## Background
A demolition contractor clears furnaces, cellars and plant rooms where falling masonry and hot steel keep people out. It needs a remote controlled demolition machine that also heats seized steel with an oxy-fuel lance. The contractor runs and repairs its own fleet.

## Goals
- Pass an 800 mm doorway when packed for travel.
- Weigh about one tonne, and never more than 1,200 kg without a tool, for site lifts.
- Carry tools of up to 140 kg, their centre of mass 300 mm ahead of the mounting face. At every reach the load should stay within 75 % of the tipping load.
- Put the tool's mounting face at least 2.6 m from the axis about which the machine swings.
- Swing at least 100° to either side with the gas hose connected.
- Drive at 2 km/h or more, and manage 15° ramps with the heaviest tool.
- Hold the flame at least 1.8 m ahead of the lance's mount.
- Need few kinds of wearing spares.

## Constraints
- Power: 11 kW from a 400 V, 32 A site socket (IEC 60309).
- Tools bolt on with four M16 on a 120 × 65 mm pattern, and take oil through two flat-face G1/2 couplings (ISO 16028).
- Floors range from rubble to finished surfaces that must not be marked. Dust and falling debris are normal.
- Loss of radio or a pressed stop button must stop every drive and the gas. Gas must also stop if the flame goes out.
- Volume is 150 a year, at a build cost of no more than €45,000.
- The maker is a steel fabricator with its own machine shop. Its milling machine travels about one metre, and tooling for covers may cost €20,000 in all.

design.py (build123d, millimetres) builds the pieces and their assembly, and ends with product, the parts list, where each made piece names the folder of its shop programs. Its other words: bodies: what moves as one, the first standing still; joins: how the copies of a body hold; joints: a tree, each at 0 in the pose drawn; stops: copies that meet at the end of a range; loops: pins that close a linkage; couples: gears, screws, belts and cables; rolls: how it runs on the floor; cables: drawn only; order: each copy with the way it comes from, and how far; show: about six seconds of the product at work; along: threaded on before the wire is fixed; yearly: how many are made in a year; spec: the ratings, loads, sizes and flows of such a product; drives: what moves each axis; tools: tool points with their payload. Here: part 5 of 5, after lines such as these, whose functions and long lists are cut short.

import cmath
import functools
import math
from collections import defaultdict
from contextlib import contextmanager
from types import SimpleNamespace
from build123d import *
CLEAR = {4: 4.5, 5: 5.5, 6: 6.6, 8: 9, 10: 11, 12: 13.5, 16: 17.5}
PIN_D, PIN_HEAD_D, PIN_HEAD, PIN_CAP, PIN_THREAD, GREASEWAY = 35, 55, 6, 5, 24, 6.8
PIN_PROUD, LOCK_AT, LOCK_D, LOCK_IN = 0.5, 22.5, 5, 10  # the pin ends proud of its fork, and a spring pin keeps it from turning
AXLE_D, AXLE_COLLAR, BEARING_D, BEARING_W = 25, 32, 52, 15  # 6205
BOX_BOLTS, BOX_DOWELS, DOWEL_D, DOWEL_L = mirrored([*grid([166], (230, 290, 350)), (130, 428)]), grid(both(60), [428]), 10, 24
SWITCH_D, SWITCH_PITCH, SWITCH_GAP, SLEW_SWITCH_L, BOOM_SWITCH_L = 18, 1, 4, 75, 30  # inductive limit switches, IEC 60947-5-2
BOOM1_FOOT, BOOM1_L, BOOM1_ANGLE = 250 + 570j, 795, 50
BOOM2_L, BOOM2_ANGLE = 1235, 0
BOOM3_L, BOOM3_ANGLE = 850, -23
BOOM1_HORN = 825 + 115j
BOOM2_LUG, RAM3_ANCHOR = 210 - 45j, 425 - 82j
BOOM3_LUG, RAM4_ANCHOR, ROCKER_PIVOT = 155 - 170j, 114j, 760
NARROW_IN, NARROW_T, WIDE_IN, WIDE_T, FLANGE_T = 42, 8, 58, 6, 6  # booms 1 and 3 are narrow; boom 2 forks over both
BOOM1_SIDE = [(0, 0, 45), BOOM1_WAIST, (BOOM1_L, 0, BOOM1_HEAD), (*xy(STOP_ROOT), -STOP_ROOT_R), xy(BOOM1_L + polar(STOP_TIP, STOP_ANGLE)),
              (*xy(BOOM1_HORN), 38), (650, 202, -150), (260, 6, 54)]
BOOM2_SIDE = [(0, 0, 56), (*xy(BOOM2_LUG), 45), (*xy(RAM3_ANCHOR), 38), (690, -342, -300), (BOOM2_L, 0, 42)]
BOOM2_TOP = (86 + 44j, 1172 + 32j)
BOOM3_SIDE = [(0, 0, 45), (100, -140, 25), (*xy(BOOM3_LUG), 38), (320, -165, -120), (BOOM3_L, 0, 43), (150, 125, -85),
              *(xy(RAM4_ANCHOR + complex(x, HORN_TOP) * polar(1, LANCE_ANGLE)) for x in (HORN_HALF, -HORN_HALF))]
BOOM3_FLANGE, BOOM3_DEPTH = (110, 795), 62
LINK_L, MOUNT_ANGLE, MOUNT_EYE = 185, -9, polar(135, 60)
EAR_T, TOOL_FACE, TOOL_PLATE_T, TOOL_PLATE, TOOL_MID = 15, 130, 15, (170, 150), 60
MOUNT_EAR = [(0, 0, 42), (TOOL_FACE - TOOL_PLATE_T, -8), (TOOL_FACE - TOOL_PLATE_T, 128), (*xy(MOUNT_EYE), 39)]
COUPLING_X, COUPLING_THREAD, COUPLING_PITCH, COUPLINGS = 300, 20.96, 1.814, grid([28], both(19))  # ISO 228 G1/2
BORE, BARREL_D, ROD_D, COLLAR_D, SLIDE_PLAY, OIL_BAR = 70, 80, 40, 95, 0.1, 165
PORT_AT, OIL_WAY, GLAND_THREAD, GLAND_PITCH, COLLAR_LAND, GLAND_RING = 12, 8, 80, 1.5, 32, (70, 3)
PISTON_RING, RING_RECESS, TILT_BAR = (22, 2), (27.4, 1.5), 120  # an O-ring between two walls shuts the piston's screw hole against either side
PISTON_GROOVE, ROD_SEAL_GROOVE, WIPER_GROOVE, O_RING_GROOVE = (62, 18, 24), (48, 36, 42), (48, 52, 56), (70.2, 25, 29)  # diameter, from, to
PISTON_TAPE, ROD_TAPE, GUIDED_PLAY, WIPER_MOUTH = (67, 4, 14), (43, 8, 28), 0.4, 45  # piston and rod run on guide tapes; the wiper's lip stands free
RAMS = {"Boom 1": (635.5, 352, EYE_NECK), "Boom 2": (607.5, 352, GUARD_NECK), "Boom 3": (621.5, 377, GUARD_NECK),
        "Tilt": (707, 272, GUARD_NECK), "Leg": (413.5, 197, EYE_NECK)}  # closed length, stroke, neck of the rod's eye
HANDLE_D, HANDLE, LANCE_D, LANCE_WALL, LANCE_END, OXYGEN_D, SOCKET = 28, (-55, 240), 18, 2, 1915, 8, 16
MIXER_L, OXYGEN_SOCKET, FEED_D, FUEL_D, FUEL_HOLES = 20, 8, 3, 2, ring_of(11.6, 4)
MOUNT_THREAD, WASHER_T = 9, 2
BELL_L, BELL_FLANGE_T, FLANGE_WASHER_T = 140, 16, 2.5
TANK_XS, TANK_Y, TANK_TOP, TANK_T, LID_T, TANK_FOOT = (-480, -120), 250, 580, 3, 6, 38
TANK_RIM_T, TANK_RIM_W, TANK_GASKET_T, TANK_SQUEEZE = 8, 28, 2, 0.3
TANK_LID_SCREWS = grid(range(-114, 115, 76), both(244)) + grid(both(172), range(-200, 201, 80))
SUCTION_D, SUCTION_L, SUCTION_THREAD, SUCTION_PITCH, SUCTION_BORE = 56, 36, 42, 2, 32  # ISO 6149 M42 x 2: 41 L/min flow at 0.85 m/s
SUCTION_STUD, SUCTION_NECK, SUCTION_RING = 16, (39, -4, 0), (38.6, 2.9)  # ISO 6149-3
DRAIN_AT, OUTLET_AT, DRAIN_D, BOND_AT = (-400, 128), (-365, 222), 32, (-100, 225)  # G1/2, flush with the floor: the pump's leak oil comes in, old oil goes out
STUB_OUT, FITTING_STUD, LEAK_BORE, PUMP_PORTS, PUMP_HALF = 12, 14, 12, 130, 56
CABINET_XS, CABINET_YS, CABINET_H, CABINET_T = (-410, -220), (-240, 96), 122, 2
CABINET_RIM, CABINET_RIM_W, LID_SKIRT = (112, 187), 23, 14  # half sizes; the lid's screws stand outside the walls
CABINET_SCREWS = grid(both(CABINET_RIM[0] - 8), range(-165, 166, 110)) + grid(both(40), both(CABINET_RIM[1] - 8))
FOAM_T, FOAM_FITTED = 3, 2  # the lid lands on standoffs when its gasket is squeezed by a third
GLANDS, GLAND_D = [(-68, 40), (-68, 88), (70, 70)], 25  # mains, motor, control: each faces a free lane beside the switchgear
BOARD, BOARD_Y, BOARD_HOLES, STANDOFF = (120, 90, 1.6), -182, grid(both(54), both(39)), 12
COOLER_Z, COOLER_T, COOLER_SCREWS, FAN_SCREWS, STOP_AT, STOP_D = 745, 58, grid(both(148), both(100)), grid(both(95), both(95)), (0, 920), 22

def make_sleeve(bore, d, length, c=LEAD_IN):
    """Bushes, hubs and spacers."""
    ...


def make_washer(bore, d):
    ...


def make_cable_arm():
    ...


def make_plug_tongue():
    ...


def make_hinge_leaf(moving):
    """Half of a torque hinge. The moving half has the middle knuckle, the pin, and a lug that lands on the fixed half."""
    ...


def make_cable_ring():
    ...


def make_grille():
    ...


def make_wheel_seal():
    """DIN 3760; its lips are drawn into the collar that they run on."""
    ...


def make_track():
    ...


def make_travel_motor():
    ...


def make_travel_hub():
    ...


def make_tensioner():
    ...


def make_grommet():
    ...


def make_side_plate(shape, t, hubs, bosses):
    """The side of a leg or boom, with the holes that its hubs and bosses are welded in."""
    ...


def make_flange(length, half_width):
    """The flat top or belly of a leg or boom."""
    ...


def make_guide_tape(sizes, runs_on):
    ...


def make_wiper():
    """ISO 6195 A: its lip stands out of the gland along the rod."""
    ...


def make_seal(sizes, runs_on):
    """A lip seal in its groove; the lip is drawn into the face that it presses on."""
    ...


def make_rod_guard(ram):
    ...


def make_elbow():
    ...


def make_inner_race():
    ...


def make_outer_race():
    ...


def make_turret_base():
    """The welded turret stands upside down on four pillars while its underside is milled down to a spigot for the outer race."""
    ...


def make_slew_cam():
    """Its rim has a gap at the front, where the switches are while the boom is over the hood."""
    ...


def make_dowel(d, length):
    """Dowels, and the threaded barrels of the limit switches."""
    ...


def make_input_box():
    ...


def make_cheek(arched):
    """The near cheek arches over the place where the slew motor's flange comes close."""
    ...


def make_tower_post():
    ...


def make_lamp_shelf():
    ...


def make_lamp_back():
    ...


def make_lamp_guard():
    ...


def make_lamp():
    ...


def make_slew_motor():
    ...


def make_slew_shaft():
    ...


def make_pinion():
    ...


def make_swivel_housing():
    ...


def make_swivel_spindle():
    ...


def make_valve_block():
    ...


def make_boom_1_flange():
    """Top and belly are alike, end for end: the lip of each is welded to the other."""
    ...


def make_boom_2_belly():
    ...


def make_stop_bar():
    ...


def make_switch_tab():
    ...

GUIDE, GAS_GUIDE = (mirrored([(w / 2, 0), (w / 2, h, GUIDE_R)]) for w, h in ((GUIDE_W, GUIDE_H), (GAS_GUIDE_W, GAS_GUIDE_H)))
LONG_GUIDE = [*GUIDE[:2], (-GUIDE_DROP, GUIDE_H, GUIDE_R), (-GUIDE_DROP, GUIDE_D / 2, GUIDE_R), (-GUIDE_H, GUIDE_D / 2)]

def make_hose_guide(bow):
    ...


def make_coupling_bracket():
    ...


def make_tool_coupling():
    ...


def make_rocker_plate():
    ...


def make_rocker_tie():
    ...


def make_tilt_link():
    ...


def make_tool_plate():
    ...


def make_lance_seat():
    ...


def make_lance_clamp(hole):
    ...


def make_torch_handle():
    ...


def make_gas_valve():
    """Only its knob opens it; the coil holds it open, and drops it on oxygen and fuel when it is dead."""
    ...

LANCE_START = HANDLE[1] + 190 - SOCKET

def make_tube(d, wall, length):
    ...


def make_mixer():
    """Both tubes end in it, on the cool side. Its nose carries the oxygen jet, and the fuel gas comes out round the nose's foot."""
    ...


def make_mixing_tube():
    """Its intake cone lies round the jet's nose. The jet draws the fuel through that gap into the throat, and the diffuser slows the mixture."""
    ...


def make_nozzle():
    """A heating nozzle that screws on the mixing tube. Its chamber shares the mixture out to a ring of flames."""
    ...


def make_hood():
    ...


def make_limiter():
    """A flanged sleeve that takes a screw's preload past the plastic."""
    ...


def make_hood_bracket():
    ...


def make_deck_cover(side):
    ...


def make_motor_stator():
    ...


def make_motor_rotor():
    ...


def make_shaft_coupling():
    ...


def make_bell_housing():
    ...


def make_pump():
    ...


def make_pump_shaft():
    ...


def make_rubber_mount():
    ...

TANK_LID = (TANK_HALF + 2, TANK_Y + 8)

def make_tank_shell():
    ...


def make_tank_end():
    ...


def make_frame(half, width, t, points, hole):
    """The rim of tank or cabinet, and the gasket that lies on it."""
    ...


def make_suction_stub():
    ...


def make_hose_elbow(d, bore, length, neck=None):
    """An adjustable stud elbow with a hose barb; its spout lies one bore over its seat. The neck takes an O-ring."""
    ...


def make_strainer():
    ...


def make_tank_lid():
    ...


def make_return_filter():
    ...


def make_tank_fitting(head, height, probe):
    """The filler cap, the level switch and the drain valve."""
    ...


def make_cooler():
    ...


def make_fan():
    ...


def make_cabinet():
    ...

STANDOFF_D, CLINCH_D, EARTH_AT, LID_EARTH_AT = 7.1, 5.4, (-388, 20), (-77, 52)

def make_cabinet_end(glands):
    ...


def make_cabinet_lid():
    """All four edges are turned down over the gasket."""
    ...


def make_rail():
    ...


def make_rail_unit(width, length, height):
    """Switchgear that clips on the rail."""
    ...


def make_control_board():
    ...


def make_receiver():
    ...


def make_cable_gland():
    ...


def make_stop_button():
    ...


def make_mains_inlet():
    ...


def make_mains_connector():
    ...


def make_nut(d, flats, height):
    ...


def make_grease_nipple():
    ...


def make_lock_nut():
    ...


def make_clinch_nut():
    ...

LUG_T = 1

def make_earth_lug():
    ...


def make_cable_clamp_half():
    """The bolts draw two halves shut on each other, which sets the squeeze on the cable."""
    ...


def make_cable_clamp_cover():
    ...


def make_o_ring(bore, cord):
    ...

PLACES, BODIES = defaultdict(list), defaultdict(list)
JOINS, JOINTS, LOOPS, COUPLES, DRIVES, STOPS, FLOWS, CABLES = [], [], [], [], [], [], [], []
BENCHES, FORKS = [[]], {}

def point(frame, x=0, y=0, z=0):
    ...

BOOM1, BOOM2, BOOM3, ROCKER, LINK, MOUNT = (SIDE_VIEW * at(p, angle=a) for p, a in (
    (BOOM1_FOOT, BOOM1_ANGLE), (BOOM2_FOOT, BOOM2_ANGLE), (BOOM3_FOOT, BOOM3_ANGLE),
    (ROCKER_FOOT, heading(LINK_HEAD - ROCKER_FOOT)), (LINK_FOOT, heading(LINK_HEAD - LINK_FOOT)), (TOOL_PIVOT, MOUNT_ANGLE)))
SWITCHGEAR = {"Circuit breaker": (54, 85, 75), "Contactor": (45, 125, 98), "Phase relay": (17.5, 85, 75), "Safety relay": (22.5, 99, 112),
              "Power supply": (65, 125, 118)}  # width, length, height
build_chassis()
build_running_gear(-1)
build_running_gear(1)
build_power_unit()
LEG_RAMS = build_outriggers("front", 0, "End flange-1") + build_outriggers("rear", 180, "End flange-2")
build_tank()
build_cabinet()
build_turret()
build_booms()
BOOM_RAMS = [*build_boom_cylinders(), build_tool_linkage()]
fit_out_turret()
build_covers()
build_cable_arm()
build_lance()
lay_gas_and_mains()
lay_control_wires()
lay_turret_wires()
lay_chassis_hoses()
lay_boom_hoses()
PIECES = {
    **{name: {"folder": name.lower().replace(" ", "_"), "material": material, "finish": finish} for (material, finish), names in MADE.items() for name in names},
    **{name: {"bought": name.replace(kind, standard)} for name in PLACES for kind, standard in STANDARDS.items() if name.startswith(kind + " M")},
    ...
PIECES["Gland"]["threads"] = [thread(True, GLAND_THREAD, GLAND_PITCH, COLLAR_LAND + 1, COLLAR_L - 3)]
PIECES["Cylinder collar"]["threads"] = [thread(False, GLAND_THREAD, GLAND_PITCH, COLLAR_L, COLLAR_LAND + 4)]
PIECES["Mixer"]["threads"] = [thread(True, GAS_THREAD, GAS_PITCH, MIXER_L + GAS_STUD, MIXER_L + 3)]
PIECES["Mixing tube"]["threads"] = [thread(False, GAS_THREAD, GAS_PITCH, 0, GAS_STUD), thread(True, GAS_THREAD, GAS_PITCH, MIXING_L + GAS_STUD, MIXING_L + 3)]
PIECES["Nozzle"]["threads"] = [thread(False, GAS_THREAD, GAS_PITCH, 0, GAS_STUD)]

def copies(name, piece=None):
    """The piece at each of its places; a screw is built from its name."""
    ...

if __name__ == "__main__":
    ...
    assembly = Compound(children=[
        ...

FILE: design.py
        *copies("Boom 3 rod guard", make_rod_guard("Boom 3")),  # Boom 3 rod guard
        *copies("Tilt rod guard", make_rod_guard("Tilt")),  # Tilt rod guard
        *copies("Turret base", make_turret_base()),  # Turret base
        *copies("Slew cam", make_slew_cam()),  # Slew cam
        *copies("Turret cheek", make_cheek(False)),  # Turret cheek
        *copies("Arched turret cheek", make_cheek(True)),  # Arched turret cheek
        *copies("Tower post", make_tower_post()),  # Tower post
        *copies("Lamp shelf", make_lamp_shelf()),  # Lamp shelf
        *copies("Lamp back", make_lamp_back()),  # Lamp back
        *copies("Lamp guard", make_lamp_guard()),  # Lamp guard
        *copies("Pinion", make_pinion()),  # Pinion
        *copies("Pinion washer", make_washer(CLEAR[8], 40)),  # Pinion washer
        *copies("Boom 1 side", make_side_plate(BOOM1_SIDE, NARROW_T, [0, BOOM1_L], [BOOM1_HORN])),  # Boom 1 side
        *copies("Boom 1 flange", make_boom_1_flange()),  # Boom 1 flange
        *copies("Boom 2 side", make_side_plate(BOOM2_SIDE, WIDE_T, [], [0, BOOM2_LUG, RAM3_ANCHOR, BOOM2_L])),  # Boom 2 side
        *copies("Boom 2 top", make_flange(abs(BOOM2_TOP[1] - BOOM2_TOP[0]), WIDE_IN)),  # Boom 2 top
        *copies("Boom 2 belly", make_boom_2_belly()),  # Boom 2 belly
        *copies("Stop bar", make_stop_bar()),  # Stop bar
        *copies("Boom 3 side", make_side_plate(BOOM3_SIDE, NARROW_T, [0, ROCKER_PIVOT], [BOOM3_LUG, RAM4_ANCHOR, BOOM3_L])),  # Boom 3 side
        *copies("Boom 3 flange", make_flange(BOOM3_FLANGE[1] - BOOM3_FLANGE[0], NARROW_IN)),  # Boom 3 flange
        *copies("Hose guide", make_hose_guide(GUIDE)),  # Hose guide
        *copies("Long hose guide", make_hose_guide(LONG_GUIDE)),  # Long hose guide
        *copies("Gas hose guide", make_hose_guide(GAS_GUIDE)),  # Gas hose guide
        *copies("Switch tab", make_switch_tab()),  # Switch tab
        *copies("Coupling bracket", make_coupling_bracket()),  # Coupling bracket
        *copies("Rocker plate", make_rocker_plate()),  # Rocker plate
        *copies("Rocker tie", make_rocker_tie()),  # Rocker tie
        *copies("Tilt link", make_tilt_link()),  # Tilt link
        *copies("Mount ear", make_side_plate(MOUNT_EAR, EAR_T, [0], [MOUNT_EYE])),  # Mount ear
        *copies("Tool plate", make_tool_plate()),  # Tool plate
        *copies("Lance seat", make_lance_seat()),  # Lance seat
        *copies("Lance saddle", make_lance_clamp(8)),  # Lance saddle
        *copies("Lance clamp", make_lance_clamp(CLEAR[8])),  # Lance clamp
        *copies("Lance tube", make_tube(LANCE_D, LANCE_WALL, LANCE_END - LANCE_START)),  # Lance tube
        *copies("Oxygen tube", make_tube(OXYGEN_D, 1, LANCE_END - LANCE_START + SOCKET + OXYGEN_SOCKET)),  # Oxygen tube
        *copies("Mixer", make_mixer()),  # Mixer
        *copies("Mixing tube", make_mixing_tube()),  # Mixing tube
        *copies("Nozzle", make_nozzle()),  # Nozzle
        *copies("Tank shell", make_tank_shell()),  # Tank shell
        *copies("Tank end", make_tank_end()),  # Tank end
        *copies("Tank rim", make_frame(TANK_LID, TANK_RIM_W, TANK_RIM_T, TANK_LID_SCREWS, 6)),  # Tank rim
        *copies("Tank gasket", make_frame(TANK_LID, TANK_RIM_W, TANK_GASKET_T, TANK_LID_SCREWS, CLEAR[6])),  # Tank gasket
        *copies("Tank lid", make_tank_lid()),  # Tank lid
        *copies("Suction stub", make_suction_stub()),  # Suction stub
        *copies("Drain stub", make_sleeve(COUPLING_THREAD, DRAIN_D, STUB_OUT + TANK_T, 0.5)),  # Drain stub
        *copies("Hood bracket", make_hood_bracket()),  # Hood bracket
        *copies("Cabinet", make_cabinet()),  # Cabinet
        *copies("Cabinet end", make_cabinet_end(False)),  # Cabinet end
        *copies("Cabinet gland plate", make_cabinet_end(True)),  # Cabinet gland plate
        *copies("Cabinet rim", make_frame(CABINET_RIM, CABINET_RIM_W, CABINET_T, CABINET_SCREWS, STANDOFF_D)),  # Cabinet rim

        *copies("Cabinet gasket", make_frame(CABINET_RIM, CABINET_RIM_W, FOAM_T, CABINET_SCREWS, STANDOFF_D)),  # Cabinet gasket
        *copies("Cabinet lid", make_cabinet_lid()),  # Cabinet lid
        *copies("Control board", make_control_board()),  # Control board
        *copies("Rear grille", make_grille()),  # Rear grille
        *copies("Hood", make_hood()),  # Hood
        *copies("Right deck cover", make_deck_cover(-1)),  # Right deck cover
        *copies("Left deck cover", make_deck_cover(1)),  # Left deck cover
        *copies("Cable arm", make_cable_arm()),  # Cable arm
        *copies("Plug tongue", make_plug_tongue()),  # Plug tongue
        *copies("Cable ring", make_cable_ring()),  # Cable ring
        *copies("Rubber track", make_track()),  # Rubber track
        *copies("Travel motor", make_travel_motor()),  # Travel motor
        *copies("Travel hub", make_travel_hub()),  # Travel hub
        *copies("Tensioner", make_tensioner()),  # Tensioner
        *copies("Bearing outer ring", make_tube(BEARING_D, 8.9, BEARING_W)),  # Bearing outer ring
        *copies("Bearing inner ring", make_tube(AXLE_D + 8.6, 4.3, BEARING_W)),  # Bearing inner ring
        *copies("Wheel seal", make_wheel_seal()),  # Wheel seal
        *copies("Motor stator", make_motor_stator()),  # Motor stator
        *copies("Motor rotor", make_motor_rotor()),  # Motor rotor
        *copies("Shaft coupling", make_shaft_coupling()),  # Shaft coupling
        *copies("Bell housing", make_bell_housing()),  # Bell housing
        *copies("Pump", make_pump()),  # Pump
        *copies("Pump shaft", make_pump_shaft()),  # Pump shaft
        *copies("Rubber mount", make_rubber_mount()),  # Rubber mount
        *copies("Valve block", make_valve_block()),  # Valve block
        *copies("Elbow", make_elbow()),  # Elbow
        *copies("Piston seal", make_seal(PISTON_GROOVE, BORE)),  # Piston seal
        *copies("Rod seal", make_seal(ROD_SEAL_GROOVE, ROD_D)),  # Rod seal
        *copies("Wiper", make_wiper()),  # Wiper
        *copies("Piston guide tape", make_guide_tape(PISTON_TAPE, BORE)),  # Piston guide tape
        *copies("Rod guide tape", make_guide_tape(ROD_TAPE, ROD_D)),  # Rod guide tape
        *copies("Piston O-ring", make_o_ring(*PISTON_RING)),  # Piston O-ring
        *copies("Gland O-ring", make_o_ring(*GLAND_RING)),  # Gland O-ring
        *copies("Suction O-ring", make_o_ring(*SUCTION_RING)),  # Suction O-ring
        *copies("Tool coupling", make_tool_coupling()),  # Tool coupling
        *copies("Bulkhead nut", make_nut(COUPLING_THREAD, 27, 8)),  # Bulkhead nut
        *copies("Grommet", make_grommet()),  # Grommet
        *copies("Dowel", make_dowel(DOWEL_D, DOWEL_L)),  # Dowel
        *copies("Washer M10", make_tube(20, 4.75, WASHER_T)),  # Washer M10
        *copies("Washer M12", make_tube(24, 5.5, FLANGE_WASHER_T)),  # Washer M12
        *copies("Slew ring inner race", make_inner_race()),  # Slew ring inner race
        *copies("Slew ring outer race", make_outer_race()),  # Slew ring outer race
        *copies("Slew motor", make_slew_motor()),  # Slew motor
        *copies("Slew motor shaft", make_slew_shaft()),  # Slew motor shaft
        *copies("Swivel housing", make_swivel_housing()),  # Swivel housing
        *copies("Swivel spindle", make_swivel_spindle()),  # Swivel spindle
        *copies("Slew switch", make_dowel(SWITCH_D, SLEW_SWITCH_L)),  # Slew switch
        *copies("Boom switch", make_dowel(SWITCH_D, BOOM_SWITCH_L)),  # Boom switch
        *copies("Lance switch", make_dowel(SWITCH_D, SLEW_SWITCH_L)),  # Lance switch
        *copies("Flame switch", make_dowel(SWITCH_D, SLEW_SWITCH_L)),  # Flame switch
        *copies("Switch nut", make_nut(SWITCH_D, 24, 4)),  # Switch nut
        *copies("Input box", make_input_box()),  # Input box
        *copies("Work lamp", make_lamp()),  # Work lamp
        *copies("Return filter", make_return_filter()),  # Return filter
        *copies("Suction strainer", make_strainer()),  # Suction strainer
        *copies("Suction elbow", make_hose_elbow(SUCTION_THREAD, SUCTION_BORE, SUCTION_STUD, SUCTION_NECK)),  # Suction elbow
        *copies("Leak-oil elbow", make_hose_elbow(COUPLING_THREAD, LEAK_BORE, FITTING_STUD)),  # Leak-oil elbow
        *copies("Drain valve", make_tank_fitting(28, 24, 14)),  # Drain valve
        *copies("Filler cap", make_tank_fitting(46, 45, 20)),  # Filler cap
        *copies("Oil sensor", make_tank_fitting(30, 30, 120)),  # Oil sensor
        *copies("Oil cooler", make_cooler()),  # Oil cooler
        *copies("Fan", make_fan()),  # Fan
        *copies("Radio receiver", make_receiver()),  # Radio receiver
        *copies("Mounting rail", make_rail()),  # Mounting rail
        *copies("Contactor", make_rail_unit(*SWITCHGEAR["Contactor"])),  # Contactor
        *copies("Circuit breaker", make_rail_unit(*SWITCHGEAR["Circuit breaker"])),  # Circuit breaker
        *copies("Phase relay", make_rail_unit(*SWITCHGEAR["Phase relay"])),  # Phase relay
        *copies("Safety relay", make_rail_unit(*SWITCHGEAR["Safety relay"])),  # Safety relay
        *copies("Power supply", make_rail_unit(*SWITCHGEAR["Power supply"])),  # Power supply
        *copies("Compression limiter", make_limiter()),  # Compression limiter
        *copies("Standoff", make_tube(STANDOFF_D, (STANDOFF_D - 4) / 2, STANDOFF)),  # Standoff
        *copies("Lid standoff", make_tube(STANDOFF_D, (STANDOFF_D - 4) / 2, CABINET_T + FOAM_FITTED)),  # Lid standoff
        *copies("Cable gland", make_cable_gland()),  # Cable gland
        *copies("Gland nut", make_nut(GLAND_D, 32, 6)),  # Gland nut
        *copies("Stop button", make_stop_button()),  # Stop button
        *copies("Stop button nut", make_nut(STOP_D, 28, 6)),  # Stop button nut
        *copies("Mains inlet", make_mains_inlet()),  # Mains inlet
        *copies("Mains connector", make_mains_connector()),  # Mains connector
        *copies("Grease nipple", make_grease_nipple()),  # Grease nipple
        *copies("Torch handle", make_torch_handle()),  # Torch handle
        *copies("Gas valve", make_gas_valve()),  # Gas valve
        *copies("Spring pin", make_tube(LOCK_D, 1, PIN_HEAD + LOCK_IN)),  # Spring pin
        *copies("Cable clamp half", make_cable_clamp_half()),  # Cable clamp half
        *copies("Cable clamp cover", make_cable_clamp_cover()),  # Cable clamp cover
        *copies("Fixed leaf", make_hinge_leaf(False)),  # Fixed leaf
        *copies("Moving leaf", make_hinge_leaf(True)),  # Moving leaf
        *copies("Clinch nut", make_clinch_nut()),  # Clinch nut
        *copies("Earth lug", make_earth_lug()),  # Earth lug
        *copies("Lock washer", make_tube(11, 2.3, LUG_T)),  # Lock washer
        *copies("Nut M6", make_nut(6, 10, 5.2)),  # Nut M6
        *copies("Weld nut", make_nut(8, 14, 6.5)),  # Weld nut
        *copies("Lock nut M12", make_lock_nut()),  # Lock nut M12
        *copies("Bolt M10x16"),  # Bolt M10x16
        *copies("Bolt M10x20"),  # Bolt M10x20
        *copies("Bolt M10x25"),  # Bolt M10x25
        *copies("Bolt M10x50"),  # Bolt M10x50
        *copies("Bolt M12x110"),  # Bolt M12x110
        *copies("Bolt M12x25"),  # Bolt M12x25
        *copies("Bolt M12x30"),  # Bolt M12x30
        *copies("Bolt M12x55"),  # Bolt M12x55
        *copies("Bolt M8x12"),  # Bolt M8x12
        *copies("Bolt M8x20"),  # Bolt M8x20
        *copies("Bolt M8x25"),  # Bolt M8x25
        *copies("Button screw M10x20"),  # Button screw M10x20
        *copies("Button screw M10x25"),  # Button screw M10x25
        *copies("Button screw M6x10"),  # Button screw M6x10
        *copies("Button screw M6x12"),  # Button screw M6x12
        *copies("Button screw M6x16"),  # Button screw M6x16
        *copies("Button screw M8x10"),  # Button screw M8x10
        *copies("Button screw M8x16"),  # Button screw M8x16
        *copies("Button screw M8x20"),  # Button screw M8x20
        *copies("Cap screw M10x25"),  # Cap screw M10x25
        *copies("Cap screw M10x40"),  # Cap screw M10x40
        *copies("Cap screw M12x25"),  # Cap screw M12x25
        *copies("Cap screw M12x30"),  # Cap screw M12x30
        *copies("Cap screw M12x35"),  # Cap screw M12x35
        *copies("Cap screw M12x45"),  # Cap screw M12x45
        *copies("Cap screw M16x35"),  # Cap screw M16x35
        *copies("Cap screw M4x6"),  # Cap screw M4x6
        *copies("Cap screw M5x16"),  # Cap screw M5x16
        *copies("Cap screw M8x35"),  # Cap screw M8x35
    ])

product = {
    "name": "Remote-controlled demolition robot with heating lance",
    "yearly": 150,
    "pieces": PIECES,
    "bodies": dict(BODIES),
    "joins": JOINS,
    "joints": JOINTS,
    "stops": STOPS,
    "loops": LOOPS,
    "couples": COUPLES,
    "drives": DRIVES,
    # It rolls on its belts, which the sprockets drive
    "rolls": {"along": [1, 0, 0], "wheels": [["right track", "Sprocket-1"], ["left track", "Sprocket-2"]]},
    # The heaviest tool is worked on the outriggers only, as on all such machines; on its tracks it travels with the boom folded.
    "tools": [{"on": "Tool plate-1", "at": point(MOUNT, TOOL_FACE, TOOL_MID), "payload_kg": 140}],
    # 400 V, three phases, 22 A: site cable, 32 A inlet, 4 x 6 mm2 tail, 32 A breaker, contactor with overload relay, 4 x 6 mm2 to the pump motor.
    #   On the wrong rotation the phase relay holds the coil off, until the inverter in the inlet is turned.
    #   Earth goes to a stud of its own in the cabinet, and from there to lid, chassis and motor.
    # 24 V, 9.6 A with everything on: from the fused 20 A supply behind the breaker, by 2 x 2.5 mm2 to the control board's J1 (16 A) and its 15 A fuse.
    #   Each branch has its own fuse: logic, J2, J3 and J11 1 A, J4 and J6 3 A, J5 4 A, J7 5 A, all under their plugs' 8 A.
    #   Stop: two channels (4 x 0.75 mm2), each through a contact of the button and a stop relay of the receiver, to the safety relay, which finds a short
    #   between them and resets only if the contactor's mirror contact has closed. J2 feeds the relay and reads its signal contact. Its safety contacts cut
    #   J3, contactor coil 0.3 A; J4, the pilot oil valves of both valve blocks, 1.6 A; and J11, gas valve 0.5 A. Those on the turret go through the slip ring.
    #   J5 fan 2.5 A (2 x 1.5 mm2). J6 lamp 1.5 A, through the slip ring. J8 oil level and temperature. J9 motor thermistor and the phase relay's second contact.
    #   J7 CAN bus with 24 V, 3 A: receiver, chassis valves (tracks, legs, pressure sensor) and, through the slip ring, turret valves and input box.
    #   The bus shares the sheaths of the pilot leads, and the third gland has an insert for eight leads
    # Limit switches: once a slew switch is off the cam, the slew runs only back toward the front, unless both boom switches are covered and the lance switch
    #   finds the seat empty, so that no gas hose can wind up; and there the booms lower only as far as their switches.
    # Flame: to light the lance, J11 comes on for 10 s while the valve's knob is pulled. After that it stays on only while the flame switch sees the flame.
    #   After a stop, a radio drop-out or a blow-out the valve stays shut, whatever J11 does, until it is opened by hand and the lance is lit again.
    #   All six switches go to the input box. A broken lead reads as "off the cam", "boom down", "lance fitted" or "no flame".
    # Oil, 165 bar (tool tilt 120, slew 125), 40 L/min. Load-holding valves hold the cylinders; spring brakes hold the slew and the tracks.
    "cables": CABLES,
    # Screws from M10 up are of class 10.9; all but the earth screws go in with thread-locker, which also seals those in the tank's lid.
    "order": BENCHES[0],
    "show": [
        {"move": {"roll": 400}, "seconds": 1.2},
        {"move": {ram.body.removesuffix(" barrel"): -15 for _, ram in LEG_RAMS}, "seconds": 1},
        {"move": {"boom 1": 50, "boom 2": -35, "boom 3": -30, "tool tilt": -80}, "seconds": 2},
        {"move": {"slew": -40}, "seconds": 1.2},
        {"move": {"boom 1": 10, "boom 2": -15, "boom 3": -8, "tool tilt": -20}, "seconds": 1.6},
        {"move": {"slew": 15}, "seconds": 1.6},
        {"move": {"slew": 0, "boom 1": 0, "boom 2": 0, "boom 3": 0, "tool tilt": 0}, "seconds": 1},
    ],
    "spec": {"grams": 1040000, "volts": 400, "watts": 11000, "flows": FLOWS,
             # The cylinders take the pump's pressure. The tank is vented by its breather, and the cabinet holds only air that warms up.
             "loads": [*({"in": kind + " barrel-1", "bar": OIL_BAR} for kind in RAMS), {"in": "Tank lid-1", "bar": 0.1}, {"in": "Cabinet lid-1", "bar": 0.1}]},
}
